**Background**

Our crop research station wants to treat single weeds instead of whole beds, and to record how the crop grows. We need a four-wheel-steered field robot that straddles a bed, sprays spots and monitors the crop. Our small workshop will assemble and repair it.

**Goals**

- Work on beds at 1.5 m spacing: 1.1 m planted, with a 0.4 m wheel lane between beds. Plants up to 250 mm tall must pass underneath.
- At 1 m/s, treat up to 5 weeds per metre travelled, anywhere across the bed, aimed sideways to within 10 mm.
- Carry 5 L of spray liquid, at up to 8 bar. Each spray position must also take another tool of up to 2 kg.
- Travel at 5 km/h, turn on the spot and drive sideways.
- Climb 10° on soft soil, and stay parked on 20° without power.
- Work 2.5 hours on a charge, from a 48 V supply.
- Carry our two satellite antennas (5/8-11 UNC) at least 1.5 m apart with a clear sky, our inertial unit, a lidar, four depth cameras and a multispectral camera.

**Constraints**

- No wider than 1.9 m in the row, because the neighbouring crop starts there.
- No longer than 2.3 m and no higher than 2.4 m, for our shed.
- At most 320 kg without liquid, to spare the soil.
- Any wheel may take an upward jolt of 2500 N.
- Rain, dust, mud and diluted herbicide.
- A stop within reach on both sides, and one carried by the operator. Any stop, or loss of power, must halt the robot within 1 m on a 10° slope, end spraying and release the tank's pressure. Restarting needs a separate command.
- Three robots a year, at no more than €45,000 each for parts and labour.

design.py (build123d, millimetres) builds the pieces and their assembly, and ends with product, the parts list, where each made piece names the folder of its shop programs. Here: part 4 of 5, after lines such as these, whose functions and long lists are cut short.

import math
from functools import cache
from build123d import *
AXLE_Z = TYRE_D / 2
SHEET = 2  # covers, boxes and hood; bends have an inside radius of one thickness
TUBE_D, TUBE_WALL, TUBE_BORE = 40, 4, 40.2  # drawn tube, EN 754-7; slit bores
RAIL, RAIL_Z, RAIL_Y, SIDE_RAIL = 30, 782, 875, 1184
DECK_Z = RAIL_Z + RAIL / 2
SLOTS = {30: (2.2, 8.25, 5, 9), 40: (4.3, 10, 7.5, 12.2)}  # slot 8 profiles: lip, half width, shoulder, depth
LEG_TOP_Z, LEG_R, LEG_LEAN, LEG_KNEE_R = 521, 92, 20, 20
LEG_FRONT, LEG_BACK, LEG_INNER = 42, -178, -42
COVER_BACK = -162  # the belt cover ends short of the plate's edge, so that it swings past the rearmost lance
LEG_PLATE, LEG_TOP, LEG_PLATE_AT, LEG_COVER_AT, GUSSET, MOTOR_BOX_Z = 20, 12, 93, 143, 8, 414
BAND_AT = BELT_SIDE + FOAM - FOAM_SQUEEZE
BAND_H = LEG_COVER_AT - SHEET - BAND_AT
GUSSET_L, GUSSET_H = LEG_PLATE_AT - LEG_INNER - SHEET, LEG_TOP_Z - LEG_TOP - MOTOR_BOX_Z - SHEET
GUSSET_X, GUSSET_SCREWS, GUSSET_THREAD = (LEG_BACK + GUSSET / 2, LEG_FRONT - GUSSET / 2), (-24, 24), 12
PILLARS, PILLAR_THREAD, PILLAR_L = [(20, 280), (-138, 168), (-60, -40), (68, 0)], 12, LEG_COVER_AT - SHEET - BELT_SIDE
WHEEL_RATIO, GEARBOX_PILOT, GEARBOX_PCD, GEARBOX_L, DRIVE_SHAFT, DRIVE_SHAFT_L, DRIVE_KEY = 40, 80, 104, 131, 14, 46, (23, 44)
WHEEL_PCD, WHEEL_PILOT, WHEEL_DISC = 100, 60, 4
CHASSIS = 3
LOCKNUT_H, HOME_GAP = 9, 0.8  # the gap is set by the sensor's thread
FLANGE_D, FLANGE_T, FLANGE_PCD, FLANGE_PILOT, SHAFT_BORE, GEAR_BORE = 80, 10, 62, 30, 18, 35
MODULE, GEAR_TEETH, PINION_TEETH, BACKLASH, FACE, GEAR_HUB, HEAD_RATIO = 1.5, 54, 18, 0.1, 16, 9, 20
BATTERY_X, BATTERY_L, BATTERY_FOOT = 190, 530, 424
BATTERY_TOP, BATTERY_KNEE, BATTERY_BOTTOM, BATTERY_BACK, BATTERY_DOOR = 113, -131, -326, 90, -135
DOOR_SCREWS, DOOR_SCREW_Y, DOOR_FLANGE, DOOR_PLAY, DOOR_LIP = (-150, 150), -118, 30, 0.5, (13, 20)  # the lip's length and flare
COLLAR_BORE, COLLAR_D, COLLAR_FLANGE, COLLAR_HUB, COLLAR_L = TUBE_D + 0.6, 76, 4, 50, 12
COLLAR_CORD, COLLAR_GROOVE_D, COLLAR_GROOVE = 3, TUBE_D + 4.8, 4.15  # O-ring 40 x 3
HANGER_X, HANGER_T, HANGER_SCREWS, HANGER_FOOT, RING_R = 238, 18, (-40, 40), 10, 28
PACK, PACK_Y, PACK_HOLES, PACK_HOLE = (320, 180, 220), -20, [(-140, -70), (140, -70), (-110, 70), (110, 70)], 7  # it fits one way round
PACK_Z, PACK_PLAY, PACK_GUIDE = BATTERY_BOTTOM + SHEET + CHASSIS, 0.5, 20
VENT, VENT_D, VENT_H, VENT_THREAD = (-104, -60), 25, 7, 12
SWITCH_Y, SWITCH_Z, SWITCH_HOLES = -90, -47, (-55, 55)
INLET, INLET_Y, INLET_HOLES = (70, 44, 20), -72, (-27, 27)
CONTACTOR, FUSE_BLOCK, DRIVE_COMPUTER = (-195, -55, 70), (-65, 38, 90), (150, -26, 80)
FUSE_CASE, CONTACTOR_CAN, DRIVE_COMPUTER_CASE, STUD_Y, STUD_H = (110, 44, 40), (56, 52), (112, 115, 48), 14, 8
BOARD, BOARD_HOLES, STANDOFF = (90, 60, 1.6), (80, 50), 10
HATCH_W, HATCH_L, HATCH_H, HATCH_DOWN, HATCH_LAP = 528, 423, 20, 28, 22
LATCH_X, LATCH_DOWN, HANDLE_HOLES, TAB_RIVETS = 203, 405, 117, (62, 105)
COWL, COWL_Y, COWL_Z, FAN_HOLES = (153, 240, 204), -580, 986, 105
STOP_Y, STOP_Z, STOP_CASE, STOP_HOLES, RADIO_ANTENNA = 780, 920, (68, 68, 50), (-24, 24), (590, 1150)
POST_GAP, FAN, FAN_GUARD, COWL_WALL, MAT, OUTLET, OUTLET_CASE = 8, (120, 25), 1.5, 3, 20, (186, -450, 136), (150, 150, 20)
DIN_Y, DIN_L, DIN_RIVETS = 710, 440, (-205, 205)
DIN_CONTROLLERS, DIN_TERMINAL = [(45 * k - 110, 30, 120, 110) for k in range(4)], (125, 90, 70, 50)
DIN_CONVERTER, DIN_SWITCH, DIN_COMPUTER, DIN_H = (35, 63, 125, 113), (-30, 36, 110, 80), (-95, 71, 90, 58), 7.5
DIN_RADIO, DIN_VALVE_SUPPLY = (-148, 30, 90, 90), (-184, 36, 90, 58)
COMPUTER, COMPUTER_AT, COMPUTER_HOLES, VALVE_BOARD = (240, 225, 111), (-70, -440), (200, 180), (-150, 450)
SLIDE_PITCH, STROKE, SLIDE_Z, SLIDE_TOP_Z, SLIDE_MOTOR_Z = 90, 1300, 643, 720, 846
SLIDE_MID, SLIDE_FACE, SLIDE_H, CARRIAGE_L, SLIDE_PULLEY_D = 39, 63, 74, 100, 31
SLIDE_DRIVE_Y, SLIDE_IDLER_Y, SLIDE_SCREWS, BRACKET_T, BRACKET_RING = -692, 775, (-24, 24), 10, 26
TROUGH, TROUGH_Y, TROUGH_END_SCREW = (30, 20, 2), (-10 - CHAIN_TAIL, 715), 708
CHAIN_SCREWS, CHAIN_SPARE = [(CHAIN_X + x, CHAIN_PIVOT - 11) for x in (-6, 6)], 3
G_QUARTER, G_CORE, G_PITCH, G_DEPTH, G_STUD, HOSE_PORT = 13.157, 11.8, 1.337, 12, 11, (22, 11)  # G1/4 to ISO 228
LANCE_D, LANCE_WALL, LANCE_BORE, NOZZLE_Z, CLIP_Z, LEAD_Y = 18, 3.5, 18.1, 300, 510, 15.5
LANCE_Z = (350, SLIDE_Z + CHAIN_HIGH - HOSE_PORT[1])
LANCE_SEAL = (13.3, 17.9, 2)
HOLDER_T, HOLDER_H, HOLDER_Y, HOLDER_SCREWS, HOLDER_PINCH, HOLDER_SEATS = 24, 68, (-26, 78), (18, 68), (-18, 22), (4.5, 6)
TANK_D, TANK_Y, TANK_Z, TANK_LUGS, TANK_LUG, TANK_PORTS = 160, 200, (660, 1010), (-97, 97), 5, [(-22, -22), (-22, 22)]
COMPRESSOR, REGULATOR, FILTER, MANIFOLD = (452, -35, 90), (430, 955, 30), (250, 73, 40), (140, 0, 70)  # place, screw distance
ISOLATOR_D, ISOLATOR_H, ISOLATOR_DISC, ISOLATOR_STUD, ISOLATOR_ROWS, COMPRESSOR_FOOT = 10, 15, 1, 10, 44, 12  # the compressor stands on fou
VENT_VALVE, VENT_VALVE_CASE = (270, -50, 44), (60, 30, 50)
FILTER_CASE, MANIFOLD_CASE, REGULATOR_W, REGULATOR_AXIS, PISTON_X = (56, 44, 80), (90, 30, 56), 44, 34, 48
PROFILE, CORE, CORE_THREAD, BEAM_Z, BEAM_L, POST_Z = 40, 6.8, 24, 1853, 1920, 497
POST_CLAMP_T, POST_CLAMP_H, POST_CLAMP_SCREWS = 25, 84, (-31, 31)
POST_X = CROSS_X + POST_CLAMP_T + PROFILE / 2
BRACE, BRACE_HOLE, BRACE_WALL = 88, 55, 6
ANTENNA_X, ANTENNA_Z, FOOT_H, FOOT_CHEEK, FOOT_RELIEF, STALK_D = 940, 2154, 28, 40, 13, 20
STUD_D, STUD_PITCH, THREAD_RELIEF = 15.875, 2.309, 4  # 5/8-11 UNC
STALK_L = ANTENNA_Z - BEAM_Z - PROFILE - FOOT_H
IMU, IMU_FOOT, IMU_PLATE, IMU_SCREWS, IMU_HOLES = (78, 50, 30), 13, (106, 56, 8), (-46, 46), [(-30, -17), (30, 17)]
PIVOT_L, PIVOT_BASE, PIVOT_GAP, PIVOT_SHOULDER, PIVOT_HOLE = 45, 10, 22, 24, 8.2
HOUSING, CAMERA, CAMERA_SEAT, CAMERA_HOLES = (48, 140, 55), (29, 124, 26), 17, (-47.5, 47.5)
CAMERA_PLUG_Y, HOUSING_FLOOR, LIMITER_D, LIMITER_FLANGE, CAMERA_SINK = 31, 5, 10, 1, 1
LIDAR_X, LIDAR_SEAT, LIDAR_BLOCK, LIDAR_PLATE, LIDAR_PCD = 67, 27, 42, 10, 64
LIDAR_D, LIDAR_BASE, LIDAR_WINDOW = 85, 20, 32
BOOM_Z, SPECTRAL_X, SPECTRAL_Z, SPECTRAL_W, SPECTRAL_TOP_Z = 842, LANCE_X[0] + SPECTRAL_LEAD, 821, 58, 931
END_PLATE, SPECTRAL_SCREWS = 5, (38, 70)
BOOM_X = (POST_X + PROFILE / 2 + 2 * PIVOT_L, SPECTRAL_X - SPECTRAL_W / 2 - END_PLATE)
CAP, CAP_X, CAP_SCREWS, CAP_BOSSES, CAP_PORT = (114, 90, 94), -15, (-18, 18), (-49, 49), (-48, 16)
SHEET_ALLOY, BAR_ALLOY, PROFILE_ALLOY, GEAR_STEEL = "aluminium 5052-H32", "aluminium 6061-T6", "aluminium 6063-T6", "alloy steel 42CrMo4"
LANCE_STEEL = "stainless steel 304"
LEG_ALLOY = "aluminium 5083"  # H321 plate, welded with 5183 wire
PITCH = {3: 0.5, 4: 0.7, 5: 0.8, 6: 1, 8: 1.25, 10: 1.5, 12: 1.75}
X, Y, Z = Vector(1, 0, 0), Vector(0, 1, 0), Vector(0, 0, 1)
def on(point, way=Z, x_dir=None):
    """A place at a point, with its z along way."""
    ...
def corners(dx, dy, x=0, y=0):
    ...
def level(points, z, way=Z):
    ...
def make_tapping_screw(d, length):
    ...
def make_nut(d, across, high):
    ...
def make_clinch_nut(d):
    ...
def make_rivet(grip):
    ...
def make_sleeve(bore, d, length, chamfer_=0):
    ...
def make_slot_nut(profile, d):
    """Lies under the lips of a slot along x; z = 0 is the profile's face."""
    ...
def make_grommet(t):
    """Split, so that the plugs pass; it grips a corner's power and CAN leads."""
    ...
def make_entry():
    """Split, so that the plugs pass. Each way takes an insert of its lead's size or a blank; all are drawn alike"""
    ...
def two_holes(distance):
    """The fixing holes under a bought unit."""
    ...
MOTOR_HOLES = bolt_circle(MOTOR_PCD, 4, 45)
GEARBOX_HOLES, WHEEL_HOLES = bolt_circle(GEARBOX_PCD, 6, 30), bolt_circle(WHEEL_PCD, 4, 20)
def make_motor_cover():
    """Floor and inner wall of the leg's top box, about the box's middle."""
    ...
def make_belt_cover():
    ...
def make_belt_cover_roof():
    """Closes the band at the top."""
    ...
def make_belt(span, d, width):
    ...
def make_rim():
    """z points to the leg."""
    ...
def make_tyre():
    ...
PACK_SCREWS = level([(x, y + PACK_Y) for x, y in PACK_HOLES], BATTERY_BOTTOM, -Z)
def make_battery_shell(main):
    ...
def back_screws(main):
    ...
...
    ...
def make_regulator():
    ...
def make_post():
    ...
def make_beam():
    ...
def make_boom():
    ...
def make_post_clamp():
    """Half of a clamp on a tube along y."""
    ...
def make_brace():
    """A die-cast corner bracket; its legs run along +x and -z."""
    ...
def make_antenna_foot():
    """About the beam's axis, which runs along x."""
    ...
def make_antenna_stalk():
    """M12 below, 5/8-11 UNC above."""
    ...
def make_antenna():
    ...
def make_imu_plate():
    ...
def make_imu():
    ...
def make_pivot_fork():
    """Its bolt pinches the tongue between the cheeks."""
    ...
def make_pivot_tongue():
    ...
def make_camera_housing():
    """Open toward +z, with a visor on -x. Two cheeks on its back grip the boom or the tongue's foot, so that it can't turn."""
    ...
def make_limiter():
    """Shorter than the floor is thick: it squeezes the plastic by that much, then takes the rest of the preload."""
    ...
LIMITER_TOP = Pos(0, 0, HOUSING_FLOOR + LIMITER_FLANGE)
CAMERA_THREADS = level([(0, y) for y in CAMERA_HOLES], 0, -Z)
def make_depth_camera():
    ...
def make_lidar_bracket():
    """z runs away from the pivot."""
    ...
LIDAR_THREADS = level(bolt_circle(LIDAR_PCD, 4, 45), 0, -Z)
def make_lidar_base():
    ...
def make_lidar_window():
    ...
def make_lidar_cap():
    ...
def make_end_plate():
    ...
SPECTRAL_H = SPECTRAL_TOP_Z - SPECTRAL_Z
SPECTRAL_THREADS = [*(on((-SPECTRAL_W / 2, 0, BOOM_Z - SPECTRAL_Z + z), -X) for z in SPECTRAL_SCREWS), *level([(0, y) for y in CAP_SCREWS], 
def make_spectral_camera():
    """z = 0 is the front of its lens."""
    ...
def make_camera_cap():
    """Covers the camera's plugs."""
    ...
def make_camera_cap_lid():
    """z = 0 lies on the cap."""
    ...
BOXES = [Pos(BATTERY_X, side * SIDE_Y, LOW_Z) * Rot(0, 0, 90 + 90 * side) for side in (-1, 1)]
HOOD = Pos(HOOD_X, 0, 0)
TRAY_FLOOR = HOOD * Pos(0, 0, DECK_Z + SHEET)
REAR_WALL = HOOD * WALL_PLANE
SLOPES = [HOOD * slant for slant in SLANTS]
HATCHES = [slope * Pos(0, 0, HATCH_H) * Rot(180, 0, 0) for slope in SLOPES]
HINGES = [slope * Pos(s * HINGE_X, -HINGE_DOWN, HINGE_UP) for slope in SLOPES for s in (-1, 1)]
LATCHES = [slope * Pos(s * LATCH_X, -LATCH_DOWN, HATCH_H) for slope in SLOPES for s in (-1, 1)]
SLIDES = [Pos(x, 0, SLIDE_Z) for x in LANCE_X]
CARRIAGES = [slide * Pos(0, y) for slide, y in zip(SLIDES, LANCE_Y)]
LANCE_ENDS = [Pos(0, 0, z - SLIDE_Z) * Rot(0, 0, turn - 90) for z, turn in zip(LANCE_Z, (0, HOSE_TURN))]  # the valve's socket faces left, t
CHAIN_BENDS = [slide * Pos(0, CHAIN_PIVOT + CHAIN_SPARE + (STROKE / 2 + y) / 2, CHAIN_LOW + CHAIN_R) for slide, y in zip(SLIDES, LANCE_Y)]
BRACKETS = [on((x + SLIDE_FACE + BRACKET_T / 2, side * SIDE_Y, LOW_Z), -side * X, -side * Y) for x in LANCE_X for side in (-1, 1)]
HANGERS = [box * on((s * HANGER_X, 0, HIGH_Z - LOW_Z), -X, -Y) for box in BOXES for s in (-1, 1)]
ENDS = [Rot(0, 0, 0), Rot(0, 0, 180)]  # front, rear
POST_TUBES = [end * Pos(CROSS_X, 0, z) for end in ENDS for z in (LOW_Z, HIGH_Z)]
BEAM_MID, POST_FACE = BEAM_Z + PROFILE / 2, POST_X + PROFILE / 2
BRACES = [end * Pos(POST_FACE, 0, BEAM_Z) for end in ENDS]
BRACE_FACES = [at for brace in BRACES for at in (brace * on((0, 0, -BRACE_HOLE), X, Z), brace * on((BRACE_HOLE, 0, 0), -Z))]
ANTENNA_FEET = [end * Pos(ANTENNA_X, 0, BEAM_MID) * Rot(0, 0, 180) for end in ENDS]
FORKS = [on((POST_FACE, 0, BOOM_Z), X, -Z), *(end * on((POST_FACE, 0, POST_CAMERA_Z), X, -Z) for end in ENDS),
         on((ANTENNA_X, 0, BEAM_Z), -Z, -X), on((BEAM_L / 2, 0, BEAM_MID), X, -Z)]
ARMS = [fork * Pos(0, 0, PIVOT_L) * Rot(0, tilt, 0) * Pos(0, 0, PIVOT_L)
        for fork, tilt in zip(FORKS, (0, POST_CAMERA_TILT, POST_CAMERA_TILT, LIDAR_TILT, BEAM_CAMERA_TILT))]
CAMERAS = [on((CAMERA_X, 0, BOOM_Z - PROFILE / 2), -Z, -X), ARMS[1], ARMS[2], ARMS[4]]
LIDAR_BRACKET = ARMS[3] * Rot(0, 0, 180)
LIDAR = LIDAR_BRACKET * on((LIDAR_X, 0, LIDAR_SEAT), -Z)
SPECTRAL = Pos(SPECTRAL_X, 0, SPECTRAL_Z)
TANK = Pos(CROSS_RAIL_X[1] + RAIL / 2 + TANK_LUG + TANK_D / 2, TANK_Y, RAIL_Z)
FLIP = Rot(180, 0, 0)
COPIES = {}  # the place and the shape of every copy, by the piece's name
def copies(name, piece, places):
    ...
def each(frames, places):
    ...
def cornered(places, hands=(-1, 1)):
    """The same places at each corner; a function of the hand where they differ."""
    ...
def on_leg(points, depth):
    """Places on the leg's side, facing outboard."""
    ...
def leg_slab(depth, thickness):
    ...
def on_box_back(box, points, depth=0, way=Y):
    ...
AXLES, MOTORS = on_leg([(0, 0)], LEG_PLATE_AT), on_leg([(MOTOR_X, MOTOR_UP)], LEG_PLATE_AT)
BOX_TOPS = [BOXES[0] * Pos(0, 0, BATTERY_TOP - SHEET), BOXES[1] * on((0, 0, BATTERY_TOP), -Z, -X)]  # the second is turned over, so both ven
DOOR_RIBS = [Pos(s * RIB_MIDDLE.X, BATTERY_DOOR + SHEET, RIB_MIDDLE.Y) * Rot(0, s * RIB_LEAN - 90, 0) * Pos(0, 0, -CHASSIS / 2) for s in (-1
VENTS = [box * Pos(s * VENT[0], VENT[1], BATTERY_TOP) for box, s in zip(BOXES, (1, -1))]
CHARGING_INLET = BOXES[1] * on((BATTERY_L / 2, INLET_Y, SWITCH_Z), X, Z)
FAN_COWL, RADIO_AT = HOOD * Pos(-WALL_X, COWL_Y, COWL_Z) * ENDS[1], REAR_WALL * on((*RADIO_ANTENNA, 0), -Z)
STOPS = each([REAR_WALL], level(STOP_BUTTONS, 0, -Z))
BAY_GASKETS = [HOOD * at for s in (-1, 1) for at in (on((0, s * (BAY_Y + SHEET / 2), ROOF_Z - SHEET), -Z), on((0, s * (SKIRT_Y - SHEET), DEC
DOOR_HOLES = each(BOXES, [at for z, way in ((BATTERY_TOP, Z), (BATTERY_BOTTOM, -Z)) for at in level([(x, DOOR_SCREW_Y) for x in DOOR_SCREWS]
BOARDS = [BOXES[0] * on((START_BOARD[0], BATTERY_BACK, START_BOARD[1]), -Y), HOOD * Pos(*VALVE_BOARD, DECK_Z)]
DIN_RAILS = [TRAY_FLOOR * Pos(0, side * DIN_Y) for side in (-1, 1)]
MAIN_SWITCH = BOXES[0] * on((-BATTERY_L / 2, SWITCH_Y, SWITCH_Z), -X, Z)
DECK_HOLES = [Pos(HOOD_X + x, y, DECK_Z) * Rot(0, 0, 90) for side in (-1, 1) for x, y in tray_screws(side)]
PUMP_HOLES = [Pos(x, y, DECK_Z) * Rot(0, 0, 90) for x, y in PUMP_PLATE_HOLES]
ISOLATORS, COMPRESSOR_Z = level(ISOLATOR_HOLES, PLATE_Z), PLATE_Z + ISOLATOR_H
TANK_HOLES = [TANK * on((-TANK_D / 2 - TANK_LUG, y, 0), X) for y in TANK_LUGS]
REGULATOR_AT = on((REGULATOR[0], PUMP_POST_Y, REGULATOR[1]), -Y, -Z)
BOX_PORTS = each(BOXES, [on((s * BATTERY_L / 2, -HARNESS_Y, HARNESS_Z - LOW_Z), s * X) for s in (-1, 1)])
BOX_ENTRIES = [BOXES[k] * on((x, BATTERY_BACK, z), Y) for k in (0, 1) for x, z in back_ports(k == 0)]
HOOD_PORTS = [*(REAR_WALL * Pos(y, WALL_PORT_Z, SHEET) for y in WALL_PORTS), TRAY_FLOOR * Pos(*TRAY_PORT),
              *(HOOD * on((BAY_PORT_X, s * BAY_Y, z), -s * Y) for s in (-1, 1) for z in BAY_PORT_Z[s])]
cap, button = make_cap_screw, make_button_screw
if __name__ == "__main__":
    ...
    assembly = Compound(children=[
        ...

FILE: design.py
        *copies("Belt cover roof", make_belt_cover_roof(), cornered(lambda hand: [Pos((LEG_FRONT + COVER_BACK) / 2, hand * (BAND_AT + BAND_H / 2), LEG_TOP_Z - SHEET)])),  # Belt cover roof
        *copies("Belt cover", make_belt_cover(), leg_slab(LEG_COVER_AT - SHEET, SHEET)),  # Belt cover
        *copies("Belt cover screw", button(5, 10), on_leg(PILLARS, LEG_COVER_AT)),  # Belt cover screw
        *copies("Motor cover", make_motor_cover(), cornered(lambda hand: [Pos(sum(GUSSET_X) / 2, hand * LEG_INNER, MOTOR_BOX_Z) * Rot(0, 0, 90 + 90 * hand)])),  # Motor cover
        *copies("Motor cover screw", button(4, 12), each(on_leg([(x, MOTOR_BOX_Z + SHEET + GUSSET_H / 2 + z - AXLE_Z) for x in GUSSET_X for z in GUSSET_SCREWS], LEG_INNER), [FLIP])),  # Motor cover screw
        *copies("Rim", make_rim(), on_leg([(0, 0)], 0)),  # Rim
        *copies("Tyre", make_tyre(), on_leg([(0, 0)], 0)),  # Tyre
        *copies("Wheel bolt", cap(10, 16), each(AXLES, level(WHEEL_HOLES, -GEARBOX_L - WHEEL_DISC, -Z))),  # Wheel bolt

        *copies("Main box shell", make_battery_shell(True), BOXES[:1]),  # Main box shell
        *copies("Second box shell", make_battery_shell(False), BOXES[1:]),  # Second box shell
        *copies("Main box back", make_battery_back(True), [BOXES[0] * on((0, BATTERY_BACK, 0), -Y)]),  # Main box back
        *copies("Second box back", make_battery_back(False), [BOXES[1] * on((0, BATTERY_BACK, 0), -Y)]),  # Second box back
        *copies("Box top", make_battery_top(), BOX_TOPS),  # Box top
        *copies("Box vent", make_vent(), VENTS),  # Box vent
        *copies("Vent nut", make_nut(VENT_THREAD, 18, 6), each(VENTS, [on((0, 0, -SHEET), -Z)])),  # Vent nut
        *copies("Box collar", make_collar(), each(BOXES, [on((s * BATTERY_L / 2, 0, 0), s * X) for s in (-1, 1)])),  # Box collar
        *copies("Collar seal", make_collar_seal(), each(BOXES, [on((s * (BATTERY_L + COLLAR_L) / 2, 0, 0), s * X) for s in (-1, 1)])),  # Collar seal
        *copies("Box door", make_battery_door(), each(BOXES, [on((0, BATTERY_DOOR, 0), Y, -X)])),  # Box door
        *copies("Door rib", make_door_rib(), each(BOXES, DOOR_RIBS)),  # Door rib
        *copies("Door gasket", make_door_gasket(), each(BOXES, [on((0, BATTERY_DOOR + SHEET, 0), Y, -X)])),  # Door gasket
        *copies("Door nut", make_clinch_nut(5), each(DOOR_HOLES, [on((0, 0, -SHEET), -Z)])),  # Door nut
        *copies("Door screw", button(5, 8), each(DOOR_HOLES, [Pos(0, 0, DOOR_PLAY + SHEET)])),  # Door screw
        *copies("Hanger", make_hanger(), HANGERS),  # Hanger
        *copies("Hanger pinch screw", cap(5, 20), each(HANGERS, [HANGER_PINCH])),  # Hanger pinch screw
        *copies("Hanger nut", make_clinch_nut(6), each(BOXES, level(HANGER_HOLES, BATTERY_TOP - SHEET, -Z))),  # Hanger nut
        *copies("Hanger screw", cap(6, 16), each(BOXES, level(HANGER_HOLES, BATTERY_TOP + HANGER_FOOT))),  # Hanger screw
        *copies("Pack tray", make_pack_tray(), each(BOXES, [Pos(0, PACK_Y, PACK_Z - CHASSIS)])),  # Pack tray
        *copies("Battery pack", make_battery_pack(), each(BOXES, [Pos(0, PACK_Y, PACK_Z)])),  # Battery pack
        *copies("Pack screw", button(6, 16), each(BOXES, PACK_SCREWS)),  # Pack screw
        *copies("Fuse block", make_unit(FUSE_CASE, FUSE_BLOCK[2], FUSE_PORTS), [at for box in (0, 1) for at in on_box_back(box, [FUSE_BLOCK[:2]], SHEET, -Y)]),  # Fuse block
        *copies("Contactor", make_contactor(), on_box_back(0, [CONTACTOR[:2]], SHEET, -Y)),  # Contactor
        *copies("Drive computer", make_unit(DRIVE_COMPUTER_CASE, DRIVE_COMPUTER[2], DRIVE_COMPUTER_PORTS), on_box_back(0, [DRIVE_COMPUTER[:2]], SHEET, -Y)),  # Drive computer
        *copies("Box unit screw", button(5, 10), on_box_back(0, back_screws(True)) + on_box_back(1, back_screws(False))),  # Box unit screw
        *copies("Main switch", make_main_switch(), [MAIN_SWITCH]),  # Main switch
        *copies("Switch screw", button(5, 10), each([MAIN_SWITCH * Pos(0, 0, -SHEET)], two_holes(2 * SWITCH_HOLES[1]))),  # Switch screw
        *copies("Box grommet", make_grommet(SHEET), BOX_PORTS),  # Box grommet
        *copies("Box entry", make_entry(), BOX_ENTRIES),  # Box entry
        *copies("Charging inlet", make_charging_inlet(), [CHARGING_INLET]),  # Charging inlet
        *copies("Inlet screw", button(5, 10), each([CHARGING_INLET * Pos(0, 0, -SHEET)], two_holes(2 * INLET_HOLES[1]))),  # Inlet screw
        *copies("Board standoff", make_sleeve(3, 4.2, STANDOFF), each(BOARDS, level(corners(*BOARD_HOLES), 0))),  # Board standoff
        *copies("Start-up board", make_board(), [BOARDS[0] * Pos(0, 0, STANDOFF)]),  # Start-up board
        *copies("Valve board", make_board(), [BOARDS[1] * Pos(0, 0, STANDOFF)]),  # Valve board
        *copies("Board screw", cap(3, 8), each(BOARDS, level(corners(*BOARD_HOLES), STANDOFF + BOARD[2]))),  # Board screw

        *copies("Hood", make_hood(), [HOOD]),  # Hood
        *copies("Rear wall", make_rear_wall(), [REAR_WALL]),  # Rear wall
        *copies("Right front wall", make_front_wall(-1), [HOOD * ENDS[1] * WALL_PLANE]),  # Right front wall
        *copies("Left front wall", make_front_wall(1), [HOOD * ENDS[1] * WALL_PLANE]),  # Left front wall
        *copies("Right tray", make_tray(-1), [HOOD * Pos(0, 0, DECK_Z)]),  # Right tray
        *copies("Left tray", make_tray(1), [HOOD * Pos(0, 0, DECK_Z)]),  # Left tray
        *copies("Hood rivet", make_rivet(2 * SHEET), each([HOOD], HOOD_RIVETS)),  # Hood rivet
        *copies("Deck nut", make_slot_nut(RAIL, 6), DECK_HOLES + PUMP_HOLES + TANK_HOLES),  # Deck nut
        *copies("Tray screw", button(6, 10), each(DECK_HOLES, [Pos(0, 0, SHEET)])),  # Tray screw
        *copies("Hood grommet", make_entry(), HOOD_PORTS),  # Hood grommet
        *copies("Bay gasket", make_bay_gasket(), BAY_GASKETS),  # Bay gasket
        *copies("Outlet filter", make_outlet_filter(), [TRAY_FLOOR * Pos(*OUTLET[:2])]),  # Outlet filter
        *copies("Outlet screw", button(5, 10), each([TRAY_FLOOR], level(unit_screws(OUTLET), -SHEET, -Z))),  # Outlet screw
        *copies("Hatch", make_hatch(), HATCHES),  # Hatch
        *copies("Hatch side", make_hatch_side(), each(HATCHES, [on((x, 0, 0), X) for x in (-HATCH_W / 2, HATCH_W / 2 - SHEET)])),  # Hatch side
        *copies("Hatch gasket", make_hatch_gasket(), SLOPES),  # Hatch gasket
        *copies("Earth tab", make_earth_tab(), each(HATCHES, [Pos(0, 0, SHEET)])),  # Earth tab
        *copies("Tab rivet", make_rivet(2 * SHEET), each(HATCHES, level([(0, down) for down in TAB_RIVETS], 0, -Z))),  # Tab rivet
        *copies("Hinge foot", make_hinge_foot(), HINGES),  # Hinge foot
        *copies("Hinge leaf", make_hinge_leaf(), HINGES),  # Hinge leaf
        *copies("Hinge foot screw", button(4, 8), [at * Pos(0, 0, SHEET) for at in each(HINGES, HINGE_FOOT_HOLES)]),  # Hinge foot screw
        *copies("Hinge leaf screw", button(4, 8), [at * Pos(0, 0, SHEET) for at in each(HINGES, HINGE_LEAF_HOLES)]),  # Hinge leaf screw
        *copies("Latch body", make_latch_body(), LATCHES),  # Latch body
        *copies("Latch knob", make_latch_knob(), LATCHES),  # Latch knob
        *copies("Latch nut", make_nut(16, 24, 8), each(LATCHES, [on((0, 0, -SHEET), -Z)])),  # Latch nut
        *copies("Latch cam", make_latch_cam(), each(LATCHES, [Pos(0, 0, -HATCH_H - SHEET)])),  # Latch cam
        *copies("Handle", make_handle(), each(SLOPES, [Pos(0, -LATCH_DOWN, HATCH_H)])),  # Handle
        *copies("Handle screw", button(6, 12), each(HATCHES, level([(s * HANDLE_HOLES / 2, LATCH_DOWN) for s in (-1, 1)], SHEET))),  # Handle screw
        *copies("Fan cowl", make_fan_cowl(), [FAN_COWL]),  # Fan cowl
        *copies("Filter mat", make_filter_mat(), [FAN_COWL]),  # Filter mat
        *copies("Fan", make_fan(), [REAR_WALL * Pos(COWL_Y, COWL_Z, SHEET)]),  # Fan
        *copies("Fan guard", make_fan_guard(), [REAR_WALL * Pos(COWL_Y, COWL_Z, SHEET + FAN[1])]),  # Fan guard
        *copies("Fan screw", make_tapping_screw(4.2, 38), each([REAR_WALL], level(corners(FAN_HOLES, FAN_HOLES, COWL_Y, COWL_Z), SHEET + FAN[1] + FAN_GUARD))),  # Fan screw
        *copies("Stop button", make_stop_button(), each(STOPS, [Pos(0, 0, STOP_CASE[2])])),  # Stop button
        *copies("Stop contacts", make_contact_block(), STOPS),  # Stop contacts
        *copies("Stop screw", button(5, 10), [at * Pos(0, 0, SHEET) for at in each(STOPS, two_holes(2 * STOP_HOLES[1]))]),  # Stop screw
        *copies("Radio antenna", make_radio_antenna(), [RADIO_AT]),  # Radio antenna
        *copies("Antenna nut", make_nut(VENT_THREAD, 18, 6), [RADIO_AT * on((0, 0, -SHEET), -Z)]),  # Antenna nut
        *copies("DIN rail", make_din_rail(), DIN_RAILS),  # DIN rail
        *copies("Rail rivet", make_rivet(SHEET + 1), each(DIN_RAILS, level([(x, 0) for x in DIN_RIVETS], 1))),  # Rail rivet

        *copies("Slide controller", make_din_unit(DIN_CONTROLLERS[0], SLIDE_CONTROLLER_PORTS), [DIN_RAILS[0] * Pos(x, 0, 0) for x, *_ in DIN_CONTROLLERS]),  # Slide controller
        *copies("Terminal block", make_din_unit(DIN_TERMINAL), each(DIN_RAILS, [Pos(DIN_TERMINAL[0], 0, 0)])),  # Terminal block
        *copies("Converter", make_din_unit(DIN_CONVERTER, CONVERTER_PORTS), [DIN_RAILS[1] * Pos(DIN_CONVERTER[0], 0, 0)]),  # Converter
        *copies("Network switch", make_din_unit(DIN_SWITCH, SWITCH_PORTS), [DIN_RAILS[1] * Pos(DIN_SWITCH[0], 0, 0)]),  # Network switch
        *copies("Spray computer", make_din_unit(DIN_COMPUTER, SPRAY_COMPUTER_PORTS), [DIN_RAILS[1] * Pos(DIN_COMPUTER[0], 0, 0)]),  # Spray computer
        *copies("Radio stop", make_din_unit(DIN_RADIO, RADIO_PORTS), [DIN_RAILS[1] * Pos(DIN_RADIO[0], 0, 0)]),  # Radio stop
        *copies("Valve converter", make_din_unit(DIN_VALVE_SUPPLY, VALVE_SUPPLY_PORTS), [DIN_RAILS[1] * Pos(DIN_VALVE_SUPPLY[0], 0, 0)]),  # Valve converter
        *copies("Vision computer", make_vision_computer(), [TRAY_FLOOR * Pos(*COMPUTER_AT)]),  # Vision computer
        *copies("Computer screw", button(5, 10), each([TRAY_FLOOR], level(corners(*COMPUTER_HOLES, *COMPUTER_AT), -SHEET, -Z))),  # Computer screw

        *copies("Slide rail", make_slide_rail(), SLIDES),  # Slide rail
        *copies("Slide head", make_slide_head(), SLIDES),  # Slide head
        *copies("Slide idler", make_slide_idler(), SLIDES),  # Slide idler
        *copies("Slide buffer", make_slide_buffer(), each(SLIDES, BUFFERS[-1] + BUFFERS[1])),  # Slide buffer
        *copies("Slide pulley", make_slide_pulley(), each(SLIDES, [Pos(SLIDE_MID, y) for y in (SLIDE_DRIVE_Y, SLIDE_IDLER_Y)])),  # Slide pulley
        *copies("Slide belt", make_belt(SLIDE_IDLER_Y - SLIDE_DRIVE_Y, SLIDE_PULLEY_D, 16), each(SLIDES, [Pos(SLIDE_MID, SLIDE_DRIVE_Y) * Rot(0, 0, 90)])),  # Slide belt
        *copies("Slide motor", make_slide_motor(), each(SLIDES, [Pos(SLIDE_MID, SLIDE_DRIVE_Y, SLIDE_TOP_Z - SLIDE_Z)])),  # Slide motor
        *copies("Slide carriage", make_slide_carriage(), CARRIAGES),  # Slide carriage
        *copies("Slide bracket", make_slide_bracket(), BRACKETS),  # Slide bracket
        *copies("Slide screw", button(6, 20), [at * Pos(0, 0, BRACKET_T) for at in each(SLIDES, SLIDE_HOLES[-1] + SLIDE_HOLES[1])]),  # Slide screw
        *copies("Bracket pinch screw", cap(5, 20), each(BRACKETS, [BRACKET_PINCH])),  # Bracket pinch screw
        *copies("Lance holder", make_lance_holder(), CARRIAGES),  # Lance holder
        *copies("Holder screw", cap(5, 25), [at * Pos(0, 0, HOLDER_T - HOLDER_SEATS[1]) for at in each(CARRIAGES, CARRIAGE_HOLES)]),  # Holder screw
        *copies("Lance pinch screw", cap(4, 16), each(CARRIAGES, [on((HOLDER_SEATS[0] - HOLDER_T / 2, HOLDER_PINCH[0], s * HOLDER_PINCH[1]), -X) for s in (-1, 1)])),  # Lance pinch screw
        *copies("Lance", make_lance(), each(CARRIAGES, [Pos(0, 0, LANCE_Z[0] + LANCE_SEAL[2] - SLIDE_Z)])),  # Lance
        *copies("Lance seal", make_sleeve(*LANCE_SEAL), each(CARRIAGES, [on((0, 0, LANCE_Z[0] + LANCE_SEAL[2] - SLIDE_Z), -Z), Pos(0, 0, LANCE_Z[1] - LANCE_SEAL[2] - SLIDE_Z)])),  # Lance seal
        *copies("Spray valve", make_spray_valve(), each(CARRIAGES, LANCE_ENDS[:1])),  # Spray valve
        *copies("Needle valve", make_needle_valve(), each(CARRIAGES, LANCE_ENDS[1:])),  # Needle valve
        *copies("Lead clip", make_lead_clip(), each(CARRIAGES, [Pos(0, 0, CLIP_Z - SLIDE_Z)])),  # Lead clip
        *copies("Chain trough", make_trough(), SLIDES),  # Chain trough
        *copies("Trough screw", button(4, 8), each(SLIDES, [TROUGH_HOLES[2] * Pos(0, 0, TROUGH[2])])),  # Trough screw
        *copies("Chain arm", make_chain_arm(), CARRIAGES),  # Chain arm
        *copies("Arm screw", button(4, 12), [at * Pos(0, 0, CHASSIS) for at in each(CARRIAGES, ARM_HOLES)]),  # Arm screw
        *copies("Arm nut", make_clinch_nut(4), each(CARRIAGES, level(CHAIN_SCREWS, ARM_TOP - CHASSIS, -Z))),  # Arm nut
        *copies("Chain fixed end", make_chain_end(), each(SLIDES, [FIXED_END])),  # Chain fixed end
        *copies("Fixed end screw", button(4, 10), each(each(SLIDES, [FIXED_END]), level(CHAIN_SCREWS, CHAIN_FLOOR))),  # Fixed end screw
        *copies("Chain moving end", make_chain_end(), each(CARRIAGES, [Pos(0, 0, ARM_TOP)])),  # Chain moving end
        *copies("Moving end screw", button(4, 8), each(CARRIAGES, level(CHAIN_SCREWS, ARM_TOP + CHAIN_FLOOR))),  # Moving end screw
        *copies("Chain bend", make_chain_bend(), CHAIN_BENDS),  # Chain bend
        *copies("Tank", make_tank(), [TANK]),  # Tank
        *copies("Tank screw", cap(6, 12), each(TANK_HOLES, [Pos(0, 0, TANK_LUG)])),  # Tank screw
        *copies("Pump plate", make_pump_plate(), [Pos(0, 0, DECK_Z)]),  # Pump plate
        *copies("Pump plate screw", button(6, 10), each(PUMP_HOLES, [Pos(0, 0, CHASSIS)])),  # Pump plate screw
        *copies("Compressor", make_compressor(), level([COMPRESSOR[:2]], COMPRESSOR_Z)),  # Compressor
        *copies("Isolator rubber", make_sleeve(0, ISOLATOR_D, ISOLATOR_H - 2 * ISOLATOR_DISC), each(ISOLATORS, [Pos(0, 0, ISOLATOR_DISC)])),  # Isolator rubber
        *copies("Isolator stud", make_isolator_stud(), each(ISOLATORS, [on((0, 0, 0), -Z), Pos(0, 0, ISOLATOR_H)])),  # Isolator stud
        *copies("Isolator nut", make_nut(4, 7, 5), level(ISOLATOR_HOLES, DECK_Z, -Z)),  # Isolator nut
        *copies("Filter", make_filter(), level([FILTER[:2]], DECK_Z + CHASSIS)),  # Filter
        *copies("Vent valve", make_unit(VENT_VALVE_CASE, VENT_VALVE[2], VENT_VALVE_PORTS), level([VENT_VALVE[:2]], DECK_Z + CHASSIS)),  # Vent valve
        *copies("Manifold", make_unit(MANIFOLD_CASE, MANIFOLD[2]), level([MANIFOLD[:2]], DECK_Z + CHASSIS)),  # Manifold
        *copies("Regulator", make_regulator(), [REGULATOR_AT]),  # Regulator
        *copies("Pump unit screw", button(5, 10), level(PUMP_UNIT_HOLES, DECK_Z, -Z) + each([REGULATOR_AT * Pos(0, 0, -CHASSIS)], two_holes(REGULATOR[2]))),  # Pump unit screw

        *copies("Post", make_post(), each(ENDS, [Pos(POST_X, 0, (BEAM_Z + POST_Z) / 2)])),  # Post
        *copies("Post clamp", make_post_clamp(), each(POST_TUBES, ENDS)),  # Post clamp
        *copies("Post screw", cap(8, 60), each(POST_TUBES, [on((-POST_CLAMP_T, 0, z), -X) for z in POST_CLAMP_SCREWS])),  # Post screw
        *copies("Post nut", make_slot_nut(PROFILE, 8), each(POST_TUBES, [on((POST_CLAMP_T, 0, z), -X, Z) for z in POST_CLAMP_SCREWS])),  # Post nut
        *copies("Beam", make_beam(), [on((0, 0, BEAM_MID), X)]),  # Beam
        *copies("Brace", make_brace(), BRACES),  # Brace
        *copies("Brace nut", make_slot_nut(PROFILE, 8), BRACE_FACES),  # Brace nut
        *copies("Brace screw", cap(8, 16), each(BRACE_FACES, [Pos(0, 0, BRACE_WALL)])),  # Brace screw
        *copies("Antenna foot", make_antenna_foot(), ANTENNA_FEET),  # Antenna foot
        *copies("Foot nut", make_slot_nut(PROFILE, 8), each(ANTENNA_FEET, [on((0, PROFILE / 2, 0), Y)])),  # Foot nut
        *copies("Foot screw", cap(8, 50), each(ANTENNA_FEET, [on((0, PROFILE / 2 + FOOT_CHEEK, 0), Y)])),  # Foot screw
        *copies("Antenna stalk", make_antenna_stalk(), each(ENDS, [Pos(ANTENNA_X, 0, ANTENNA_Z - STALK_L)])),  # Antenna stalk
        *copies("Antenna", make_antenna(), each(ENDS, [Pos(ANTENNA_X, 0, ANTENNA_Z)])),  # Antenna
        *copies("IMU plate", make_imu_plate(), [Pos(0, 0, BEAM_Z + PROFILE)]),  # IMU plate
        *copies("IMU nut", make_slot_nut(PROFILE, 5), level([(x, 0) for x in IMU_SCREWS], BEAM_Z + PROFILE)),  # IMU nut
        *copies("IMU plate screw", button(5, 18), level([(x, 0) for x in IMU_SCREWS], BEAM_Z + PROFILE + IMU_PLATE[2])),  # IMU plate screw
        *copies("Inertial unit", make_imu(), [Pos(0, 0, BEAM_Z + PROFILE + IMU_PLATE[2])]),  # Inertial unit
        *copies("IMU screw", cap(4, 20), level(IMU_HOLES, BEAM_Z + PROFILE + IMU_PLATE[2] + IMU_FOOT)),  # IMU screw
        *copies("Pivot fork", make_pivot_fork(), FORKS),  # Pivot fork
        *copies("Fork nut", make_slot_nut(PROFILE, 8), FORKS[:4] + CAMERAS[:1]),  # Fork nut
        *copies("Fork screw", cap(8, 20), each(FORKS[:4], [Pos(0, 0, PIVOT_BASE)])),  # Fork screw
        *copies("Pivot tongue", make_pivot_tongue(), each(ARMS, [FLIP])),  # Pivot tongue
        *copies("Tongue screw", cap(8, 25), each(ARMS, [FLIP * Pos(0, 0, PIVOT_BASE)])),  # Tongue screw
        *copies("Core screw", button(8, 25), [FORKS[4] * Pos(0, 0, PIVOT_BASE), on((BOOM_X[1] + END_PLATE, 0, BOOM_Z), X)]),  # Core screw
        *copies("Pivot bolt", button(8, 40), each(FORKS, [on((0, -PROFILE / 2, PIVOT_L), -Y)])),  # Pivot bolt
        *copies("Boom", make_boom(), [on((sum(BOOM_X) / 2, 0, BOOM_Z), X)]),  # Boom
        *copies("Camera housing", make_camera_housing(), CAMERAS[:3]),  # Camera housing
        *copies("Beam camera housing", make_camera_housing(), CAMERAS[3:]),  # Beam camera housing
        *copies("Housing sleeve", make_limiter(), CAMERAS),  # Housing sleeve
        *copies("Housing screw", cap(8, 16), [CAMERAS[0] * LIMITER_TOP]),  # Housing screw
        *copies("Housing nut", make_nut(8, 13, 6.8), each(CAMERAS[1:], [LIMITER_TOP])),  # Housing nut
        *copies("Depth camera", make_depth_camera(), each(CAMERAS, [Pos(0, 0, CAMERA_SEAT)])),  # Depth camera
        *copies("Camera screw", button(4, 20), each(each(CAMERAS, [Pos(0, 0, CAMERA_SINK)]), CAMERA_THREADS)),  # Camera screw
        *copies("Lidar bracket", make_lidar_bracket(), [LIDAR_BRACKET]),  # Lidar bracket
        *copies("Lidar base", make_lidar_base(), [LIDAR]),  # Lidar base
        *copies("Lidar window", make_lidar_window(), [LIDAR * Pos(0, 0, LIDAR_BASE)]),  # Lidar window
        *copies("Lidar cap", make_lidar_cap(), [LIDAR * Pos(0, 0, LIDAR_BASE + LIDAR_WINDOW)]),  # Lidar cap
        *copies("Lidar screw", cap(4, 30), each([LIDAR * Pos(0, 0, LIDAR_SEAT - LIDAR_BLOCK - LIDAR_PLATE)], LIDAR_THREADS)),  # Lidar screw
        *copies("End plate", make_end_plate(), [on((BOOM_X[1], 0, BOOM_Z), X)]),  # End plate
        *copies("Spectral camera", make_spectral_camera(), [SPECTRAL]),  # Spectral camera
        *copies("Spectral screw", button(4, 10), [SPECTRAL * at * Pos(0, 0, t) for at, t in zip(SPECTRAL_THREADS, (END_PLATE, END_PLATE, 4, 4))]),  # Spectral screw
        *copies("Camera cap", make_camera_cap(), [SPECTRAL * Pos(0, 0, SPECTRAL_H)]),  # Camera cap
        *copies("Camera cap lid", make_camera_cap_lid(), [SPECTRAL * Pos(CAP_X, 0, SPECTRAL_H + CAP[2])]),  # Camera cap lid
        *copies("Cap screw", make_tapping_screw(2.9, 13), each([SPECTRAL], level([(CAP_X + x, 0) for x in CAP_BOSSES], SPECTRAL_H + CAP[2] + 4))),  # Cap screw
    ])

    def every(*pieces):
        return [f"{piece}-{k + 1}" for piece in pieces for k in range(len(COPIES[piece]))]

    def share(k, among, *pieces):
        """The copies that belong to the k-th of several like units."""
        return [name for piece in pieces for name in every(piece)[k * len(COPIES[piece]) // among:(k + 1) * len(COPIES[piece]) // among]]

    def copy_of(name):
        piece, _, number = name.rpartition("-")
        return COPIES[piece][int(number) - 1]

    def point(place, x=0, y=0, z=0):
        return [round(v, 3) for v in (place * Pos(x, y, z)).position]

    def way(place, x=0, y=0, z=1):
        return [round(v, 6) + 0.0 for v in (place * Pos(x, y, z)).position - place.position]

    def threads(places, d, depth, pitch=None, male=False):
        return [{"male": male, "d": d, "pitch": pitch or PITCH[d], "from": point(at), "to": point(at, z=-depth)} for at in places]

    # ---- Pieces
    WHITE, RED, GREY, SLATE, BLACK = "#dadad0 paint", "#8a2222 paint", "#b2b2aa paint", "#3c4a4e paint", "black plastic"
    BARE, CASE = "aluminium", "#9c9c96 paint"
    made = {
        (PROFILE_ALLOY, "#c4c2be anodised aluminium"): ["Lower side tube", "Upper side tube", "Lower cross tube", "Upper cross tube"],
        (PROFILE_ALLOY, "#d6d6cc anodised aluminium"): ["Side rail", "Cross rail", "Post", "Beam", "Boom"],
        (BAR_ALLOY, SLATE): ["Corner clamp", "Socket cap", "Column", "Lance holder"],
        (BAR_ALLOY, RED): ["Steering housing"],
        (BAR_ALLOY, WHITE): ["Box collar", "Hanger"],
        (BAR_ALLOY, BARE): ["Saddle", "Cup spacer", "Steering lid", "Mount frame", "Slide bracket", "Post clamp", "Antenna foot", "Antenna stalk",
                            "IMU plate", "Pivot fork", "Pivot tongue", "Lidar bracket", "End plate"],
        (PROFILE_ALLOY, BARE): ["Chain trough"],
        (LANCE_STEEL, "steel"): ["Lance"],
        (GEAR_STEEL, "blackened steel"): ["Steering shaft", "Steering gear", "Steering pinion"],
        (SHEET_ALLOY, RED): ["Steering back A", "Steering back B", "Steering floor A", "Steering floor B"],
        (LEG_ALLOY, WHITE): ["Leg top", "Leg plate", "Leg gusset"],
        (SHEET_ALLOY, WHITE): ["Steering cover", "Steering cheek", "Belt cover band", "Belt cover", "Belt cover roof",
                               "Motor cover", "Main box shell", "Second box shell", "Main box back", "Second box back", "Box top", "Box door", "Door rib", "Pack tray"],
        (SHEET_ALLOY, GREY): ["Hood", "Rear wall", "Right front wall", "Left front wall", "Right tray", "Left tray", "Hatch", "Hatch side"],
        (SHEET_ALLOY, BARE): ["Earth tab", "Chain arm"],
        (SHEET_ALLOY, "black paint"): ["Pump plate"],
        ("foam", "black rubber"): ["Leg gasket", "Door gasket", "Hatch gasket", "Window gasket", "Bay gasket"],
        ("PA12", "#e2c89c plastic"): ["Camera housing"],
        ("PA12", "#b4b4ac plastic"): ["Camera cap", "Camera cap lid"],
        ("PETG", "#4a4a48 plastic"): ["Fan cowl"],
        ("FR4", "green"): ["Start-up board", "Valve board"],
    }
    pieces = {name: {"folder": name.lower().replace(" ", "_").replace("-", "_"), "material": material, "finish": finish}
              for (material, finish), names in made.items() for name in names}
    pieces["Beam camera housing"] = {**pieces["Camera housing"], "finish": "#b4b4ac plastic"}
    pieces["Antenna stalk"]["threads"] = threads([Pos(0, 0, -THREAD_RELIEF)], 12, 16, male=True) + threads([Pos(0, 0, STALK_L + 16)], STUD_D, 12, STUD_PITCH, True)
    pieces["Antenna foot"]["threads"] = threads([Pos(0, 0, PROFILE / 2 + FOOT_H)], 12, FOOT_H)

    # Every machine screw but those of the battery doors, the cover pillars and the antenna stalks go in with medium threadlocker.
    standard = {
        "ISO4762 M3x8": ["Board screw"], "ISO4762 M4x16": ["Lance pinch screw"], "ISO4762 M4x20": ["IMU screw"],
        "ISO4762 M4x30": ["Lidar screw"], "ISO4762 M5x14": ["Gearhead screw"], "ISO4762 M5x20": ["Hanger pinch screw", "Bracket pinch screw"],
        "ISO4762 M5x25": ["Holder screw"], "ISO4762 M6x12": ["Tank screw"], "ISO4762 M6x20": ["Lid screw"], "ISO4762 M6x30": ["Motor screw"],
        "ISO4762 M6x50": ["Pinch screw"], "ISO4762 M6x40": ["Saddle screw"], "ISO4762 M8x16": ["Brace screw", "Housing screw"],
        "ISO4762 M8x20": ["Fork screw"], "ISO4762 M8x22": ["Flange screw"], "ISO4762 M8x25": ["Tongue screw"], "ISO4762 M8x35": ["Gearbox screw"],
        "ISO4762 M8x50": ["Foot screw"], "ISO4762 M8x55": ["Bar screw", "Socket screw"], "ISO4762 M8x60": ["Post screw"], "ISO4762 M8x80": ["Column screw"],
        "ISO4762 M10x16": ["Wheel bolt"], "ISO4762 M10x40": ["Corner bolt"], "ISO4762 M6x16": ["Hanger screw"],
        "ISO7380 M4x8": ["Lip screw", "Hinge foot screw", "Hinge leaf screw", "Trough screw", "Moving end screw"], "ISO7380 M4x10": ["Spectral screw", "Fixed end screw"],
        "ISO7380 M4x12": ["Motor cover screw", "Controller screw", "Arm screw"], "ISO7380 M4x20": ["Camera screw"], "ISO7380 M5x8": ["Door screw"],
        "ISO7380 M5x10": ["Belt cover screw", "Box unit screw", "Switch screw", "Computer screw", "Pump unit screw", "Inlet screw", "Outlet screw", "Stop screw"],
        "ISO7380 M5x12": ["Floor screw"], "ISO7380 M5x18": ["IMU plate screw"], "ISO7380 M6x10": ["Tray screw", "Pump plate screw"],
        "ISO7380 M6x12": ["Handle screw"], "ISO7380 M6x16": ["Bar top screw", "Pack screw"], "ISO7380 M6x20": ["Slide screw"],
        "ISO7380 M8x25": ["Core screw"], "ISO7380 M8x40": ["Pivot bolt"], "ISO4026 M4x5": ["Pinion set screw"], "ISO4026 M4x8": ["Pulley set screw"],
        "TAPPING 2.9x13": ["Cap screw"], "TAPPING 4.2x38": ["Fan screw"], "ISO2338 4x16": ["Lid dowel"], "ISO2338 6x24": ["Mount dowel"],
        "ISO7089 M6": ["Motor washer"], "ISO7089 M8": ["Column washer"], "ISO7089 M10": ["Corner washer"], "ISO10511 M4x0.7": ["Isolator nut"],
        "ISO4032 M8x1.25": ["Housing nut"], "ISO4035 M8x1": ["Sensor nut"], "ISO4035 M12x1.5": ["Vent nut", "Antenna nut"], "ISO4035 M16x1.5": ["Latch nut"], "STANDOFF M3x10": ["Board standoff"],
        "CLINCH M4": ["Lip nut", "Controller nut", "Arm nut"], "CLINCH M5": ["Door nut"], "CLINCH M6": ["Hanger nut"], "RIVET 4x3": ["Rail rivet"], "RIVET 4x4": ["Hood rivet", "Tab rivet"],
    }
    pieces |= {name: {"bought": size + " A2" * (size.startswith("ISO") and not size.startswith("ISO7089"))} for size, names in standard.items() for name in names}
    pieces["Collar seal"] = {"bought": f"ORING {TUBE_D}x{COLLAR_CORD}", "material": "rubber EPDM"}
    for name in ("Rail rivet", "Hood rivet", "Tab rivet"):
        pieces[name] |= {"material": "aluminium", "finish": GREY}

    def buy(name, what, material, finish, grams, threads_=None, **more):
        pieces[name] = {"bought": what, "material": material, "finish": finish, "grams": grams, **({"threads": threads_} if threads_ else {}), **more}

    for profile, d, names in ((RAIL, 6, ["Saddle nut", "Deck nut"]), (PROFILE, 5, ["IMU nut"]), (PROFILE, 8, ["Post nut", "Brace nut", "Foot nut", "Fork nut"])):
        for name in names:
            lip, depth = SLOTS[profile][0], SLOTS[profile][3]
            buy(name, f"T-slot nut M{d}, slot 8, profile {profile}", "steel", "zinc steel", 9, threads([Pos(0, 0, -lip)], d, depth - lip - 1.3))
    for name, t in (("Steering grommet", CHASSIS), ("Box grommet", SHEET)):
        buy(name, f"split two-way rubber grommet for leads of 9 and 6, for a 25 hole in {t} mm sheet", "rubber EPDM", "black rubber", 4)
    for name in ("Box entry", "Hood grommet"):
        buy(name, "split seven-way cable entry grommet IP65, for a 50 hole in 2 mm sheet", "rubber EPDM", "black rubber", 18)
    BEARING, PILOT_BEARING = "sealed angular contact ball bearing 7008-2RS, 40 x 68 x 15", "sealed ball bearing 6804-2RS, 20 x 32 x 7"
    GEARMOTOR = f"brushless servo motor 48 V 200 W 3000 rpm with {HEAD_RATIO}:1 gearhead, Hall sensors and 1024-pulse encoder"
    MOTOR = "brushless motor 48 V 500 W 3000 rpm with spring-applied brake 2 N m 48 V 10 W, Hall sensors and 1024-pulse encoder"
    GEARBOX = "planetary wheel gearbox 40:1, flange output with bearings and lip seal"
    WHEEL, HINGE, LATCH = "lug tyre 400 x 165 on a steel rim, 4 x 100", "torque hinge 6 N m", "quarter-turn wing latch M16"
    SLIDE = "toothed-belt linear actuator, stroke 1300, with brushless servo motor 48 V 200 W, encoder, home switch and end buffers"
    LIDAR_UNIT, STOP = "lidar 24 V 18 W, 85 x 73", "emergency stop button in an IP65 enclosure, two NC contacts 10 A"
    ENERGY_CHAIN = "energy chain 25 x 20, bend radius 28, 850 long, with end brackets"
    ISOLATOR = "rubber vibration mount 10 x 15, 40 Shore A, with two M4 studs"
    buy("Bearing outer ring", BEARING, "steel", "steel", 90)
    buy("Bearing inner ring", BEARING, "steel", "steel", 100)
    buy("Pinion bearing outer ring", PILOT_BEARING, "steel", "steel", 9)
    buy("Pinion bearing inner ring", PILOT_BEARING, "steel", "steel", 9)
    buy("Lip seal", "shaft lip seal 48 x 62 x 8", "rubber NBR", "black rubber", 14)
    buy("Circlip", "internal circlip DIN 472 68 x 2.5", "spring steel", "blackened steel", 19, flexible=True)
    buy("Gear key", "parallel key DIN 6885 A 10 x 8 x 18", "steel", "steel", 10)
    buy("Locknut", "shaft locknut KMK 7 with locking screw, M35 x 1.5", "steel", "steel", 70, threads([Pos(0, 0, LOCKNUT_H)], GEAR_BORE, LOCKNUT_H, 1.5))
    buy("Home sensor", "flush inductive sensor M8 x 1, range 2, 10 to 58 V PNP", "stainless steel", "steel", 12, threads([Pos(0, 0, 30)], 8, 30, 1, True))
    buy("Steering gearhead", GEARMOTOR, "steel", "blackened steel", 620)
    buy("Gearhead output", GEARMOTOR, "steel", "steel", 280)
    buy("Steering motor", GEARMOTOR, "aluminium", "black paint", 850)
    buy("Corner controller", "sealed two-channel brushless motor controller 60 V 2 x 30 A, with CAN, enable input, brake output and separate logic supply", "aluminium", "#30343a paint", 250)
    buy("Wheel motor", MOTOR, "aluminium", "black paint", 1900, threads(level(MOTOR_HOLES, 0), 6, 10))
    buy("Wheel motor rotor", MOTOR, "steel", "steel", 800)
    buy("Wheel brake", MOTOR, "steel", "black paint", 550)
    buy("Gearbox case", GEARBOX, "steel", "blackened steel", 2900, threads(level(GEARBOX_HOLES, 0), 8, 16))
    buy("Gearbox input", GEARBOX, "steel", "steel", 200)
    buy("Gearbox output", GEARBOX, "steel", "steel", 2400, threads(level(WHEEL_HOLES, -GEARBOX_L, -Z), 10, 14))
    buy("Pulley", "timing pulley HTD 30-5M-15, bore 14 with keyway", "aluminium", BARE, 80, threads([on((-16, 0, 3.5), -X)], 4, 9))
    buy("Wheel belt", "timing belt HTD 710-5M-15", "rubber CR", "black rubber", 40)
    buy("Cover pillar", "hexagon spacer M5 x 28, male and female", "stainless steel", "steel", 11, threads([Pos(0, 0, PILLAR_L)], 5, PILLAR_THREAD) + threads([Pos()], 5, 9, male=True))
    buy("Rim", WHEEL, "steel", "#7a1c1c paint", 2600)
    buy("Tyre", WHEEL, "rubber NR", "black rubber", 4200)
    buy("Battery pack", "lithium-ion battery pack 48 V 35 Ah with protection circuit, 100 A fuse and thermistor, for use in parallel", "ABS", BLACK, 12500, threads(level(PACK_HOLES, 0, -Z), 6, 12))
    buy("Fuse block", "distribution block 58 V 200 A with 100 A, 60 A, 30 A and 15 A fuses and CAN hub", "PA6", BLACK, 220, threads(two_holes(FUSE_BLOCK[2]), 5, 10))
    buy("Contactor", "contactor 250 A with mirror contact, coil 48 V 2 W", "PA6", BLACK, 400, threads(two_holes(CONTACTOR[2]), 5, 10))
    buy("Drive computer", "mini PC 48 V 30 W with CAN and 5 V digital inputs and outputs", "aluminium", "#30343a paint", 600, threads(two_holes(DRIVE_COMPUTER[2]), 5, 10))
    buy("Main switch", "enclosed battery main switch 48 V 250 A", "PC", "#643030 plastic", 550, threads(two_holes(2 * SWITCH_HOLES[1]), 5, 10))
    buy("Charging inlet", "keyed charging inlet 58 V 30 A with fuse and screw cap, IP67", "PA6", BLACK, 80, threads(two_holes(2 * INLET_HOLES[1]), 5, 10))
    buy("Box vent", "pressure vent M12 x 1.5, IP67", "PA6", BLACK, 4, threads([Pos()], VENT_THREAD, 10, 1.5, True))
    buy("Hinge foot", HINGE, "zinc", GREY, 20, threads(HINGE_FOOT_HOLES, 4, 7))
    buy("Hinge leaf", HINGE, "zinc", GREY, 25, threads(HINGE_LEAF_HOLES, 4, 7))
    buy("Latch body", LATCH, "zinc", "black paint", 30, threads([Pos()], 16, HATCH_H, 1.5, True))
    buy("Latch knob", LATCH, "zinc", "black paint", 45)
    buy("Latch cam", LATCH, "steel", "zinc steel", 21)
    buy("Handle", "bow handle, holes 117 apart, M6", "PA6", BLACK, 45, threads(two_holes(HANDLE_HOLES), 6, 12))
    buy("Fan", "fan 24 V 4 W, 120 x 25", "PBT", BLACK, 160)
    buy("Filter mat", "washable open-cell air filter mat G3, 20 thick", "foam", "black rubber", 20)
    buy("Outlet filter", "air outlet grille with G3 filter mat, 150 square", "ABS", "grey plastic", 120, threads(two_holes(OUTLET[2]), 5, 10))
    buy("Fan guard", "finger guard, 120 square", "PBT", BLACK, 12)
    buy("Stop button", STOP, "PA6", "red plastic", 30, threads([Pos()], 22, 14, 1.5, True))
    buy("Stop contacts", STOP, "PC", "#e0c020 plastic", 130, threads([Pos(0, 0, STOP_CASE[2])], 22, 14, 1.5) + threads(two_holes(2 * STOP_HOLES[1]), 5, 10))
    buy("Radio stop", "receiver of a radio emergency stop 24 V 3 W, two safety contacts 4 A, for DIN rail", "PC", "#e0c020 plastic", 180)
    buy("Radio antenna", "bulkhead antenna 868 MHz, M12 x 1.5", "ASA", BLACK, 45, threads([Pos()], VENT_THREAD, 14, 1.5, True))
    buy("DIN rail", "DIN rail 35 x 7.5, 440 long", "steel", "zinc steel", 150)
    buy("Slide controller", "servo motor controller 48 V 7 A, 21 A peak, Modbus, enable input, for DIN rail", "PA6", "#d8641e plastic", 300)
    buy("Terminal block", "terminal block 48 V 76 A with fused outlets, for DIN rail", "PA6", "grey plastic", 220)
    buy("Converter", "DC-DC converter 48 V to 24 V 480 W, for DIN rail", "PC", "#b8bcc0 plastic", 1100)
    buy("Valve converter", "DC-DC converter 48 V to 24 V 60 W, for DIN rail", "PC", "#b8bcc0 plastic", 150)
    buy("Network switch", "Ethernet switch with wireless access point 24 V 8 W, for DIN rail", "PC", "#2c4a7a plastic", 300)
    buy("Spray computer", "single-board computer 24 V 8 W with 3.3 V outputs, for DIN rail", "PC", "grey plastic", 160)
    buy("Vision computer", "fanless computer with graphics card 24 V 150 W", "aluminium", "#30343a paint", 4500, threads(level(corners(*COMPUTER_HOLES), 0, -Z), 5, 10))
    buy("Slide rail", SLIDE, "aluminium", "#6c6c6a paint", 2600, threads(SLIDE_HOLES[1], 6, 12) + threads(TROUGH_HOLES, 4, 8))
    buy("Slide head", SLIDE, "aluminium", CASE, 400, threads(SLIDE_HOLES[-1], 6, 12))
    buy("Slide idler", SLIDE, "aluminium", CASE, 250)
    buy("Slide buffer", SLIDE, "TPU", "#9c9c96 rubber", 12)
    buy("Slide pulley", SLIDE, "aluminium", BARE, 60)
    buy("Slide belt", SLIDE, "TPU", "black rubber", 120)
    buy("Slide motor", SLIDE, "aluminium", CASE, 1100)
    buy("Slide carriage", SLIDE, "aluminium", "#5a5a58 paint", 250, threads(CARRIAGE_HOLES, 5, 8.5))
    buy("Spray valve", "solenoid spray valve with nozzle 24 V 6 W, G1/4, 10 ms", "stainless steel", "steel", 120, threads([Pos(0, 0, G_STUD)], G_QUARTER, G_STUD, G_PITCH, True))
    buy("Needle valve", "needle valve G1/4 with push-in port for 6 mm hose", "stainless steel", "steel", 45, threads([Pos()], G_QUARTER, G_STUD, G_PITCH, True))
    buy("Lead clip", "spring clip for an 18 tube, with an eye for a lead", "PA6", BLACK, 1.5, flexible=True)
    for name, grams in (("Chain fixed end", 3), ("Chain bend", 45), ("Chain moving end", 3)):
        buy(name, ENERGY_CHAIN, "PA6", BLACK, grams)
    buy("Tank", "pressure tank for 5 L, 16 bar, with relief valve, gauge, riser and drain cock", "stainless steel", "black paint", 3700)
    buy("Compressor", "compressor 48 V 120 W 8 bar with pressure switch and start delay", "aluminium", CASE, 1800, threads(COMPRESSOR_THREADS, 4, COMPRESSOR_FOOT))
    buy("Isolator rubber", ISOLATOR, "rubber NR", "black rubber", 1.2)
    buy("Isolator stud", ISOLATOR, "steel", "zinc steel", 1.5, threads([Pos(0, 0, ISOLATOR_STUD)], 4, ISOLATOR_STUD, male=True))
    buy("Filter", "line filter 16 bar with shut-off cock, push-in 8 mm", "PP", "#30343a plastic", 170, threads(two_holes(FILTER[2]), 5, 10))
    buy("Vent valve", "3/2 solenoid valve 24 V 4 W, 10 bar, venting at rest, push-in 6 mm", "stainless steel", "steel", 190, threads(two_holes(VENT_VALVE[2]), 5, 10))
    buy("Manifold", "manifold 16 bar, push-in 8 mm to 4 x 6 mm", "PP", "#30343a plastic", 70, threads(two_holes(MANIFOLD[2]), 5, 10))
    buy("Regulator", "liquid pressure regulator 0.5 to 8 bar, push-in 8 mm", "PP", BLACK, 260, threads(two_holes(REGULATOR[2]), 5, 10))
    buy("Housing sleeve", "flanged compression limiter for M8, 4.8 long", "stainless steel", "steel", 1.5)
    buy("Tube cap", "vented push-in plug for tube 40 x 4", "TPE", "#b4b4ac plastic", 4)
    buy("Shear sleeve", "slotted spring pin DIN 7346 11 x 55", "spring steel", "blackened steel", 13)
    buy("Leg dowel", "slotted spring pin ISO 8752 6 x 16", "spring steel", "blackened steel", 2)
    buy("Saddle spacer", "spacer 6.4 x 10 x 8", "stainless steel", "steel", 3)
    buy("Shaft bung", "split cable bung 18 for a 9 mm cable", "rubber EPDM", "black rubber", 3)
    buy("Lid grommet", "split push-in grommet 22 with a lip for a 9 mm cable", "rubber EPDM", "black rubber", 3)
    buy("Lance seal", "sealing ring G1/4, 13.3 x 17.9 x 2", "PA6", "#dadad0 plastic", 0.25)
    buy("Tube plug", "push-in plug for tube 40 x 4", "TPE", "#dadad0 plastic", 4)
    buy("Brace", "die-cast corner bracket 88 x 88 for profile 40", "aluminium", "#98aec0 paint", 140)
    buy("Antenna", "multi-band GNSS antenna, 5/8-11 mount", "ASA", "#d0a038 plastic", 180, threads([on((0, 0, 0), -Z)], STUD_D, 18, STUD_PITCH))
    buy("Inertial unit", "inertial unit with dual-antenna GNSS receiver 24 V 2 W", "aluminium", RED, 130)
    buy("Depth camera", "global-shutter colour and depth camera, USB 5 V 3 W", "aluminium", "#30343a paint", 116, threads(CAMERA_THREADS, 4, 5))
    buy("Lidar base", LIDAR_UNIT, "aluminium", "#b4bcd4 paint", 170, threads(LIDAR_THREADS, 4, 8))
    buy("Lidar window", LIDAR_UNIT, "PC", BLACK, 190)
    buy("Lidar cap", LIDAR_UNIT, "aluminium", "#9ca4c0 paint", 90)
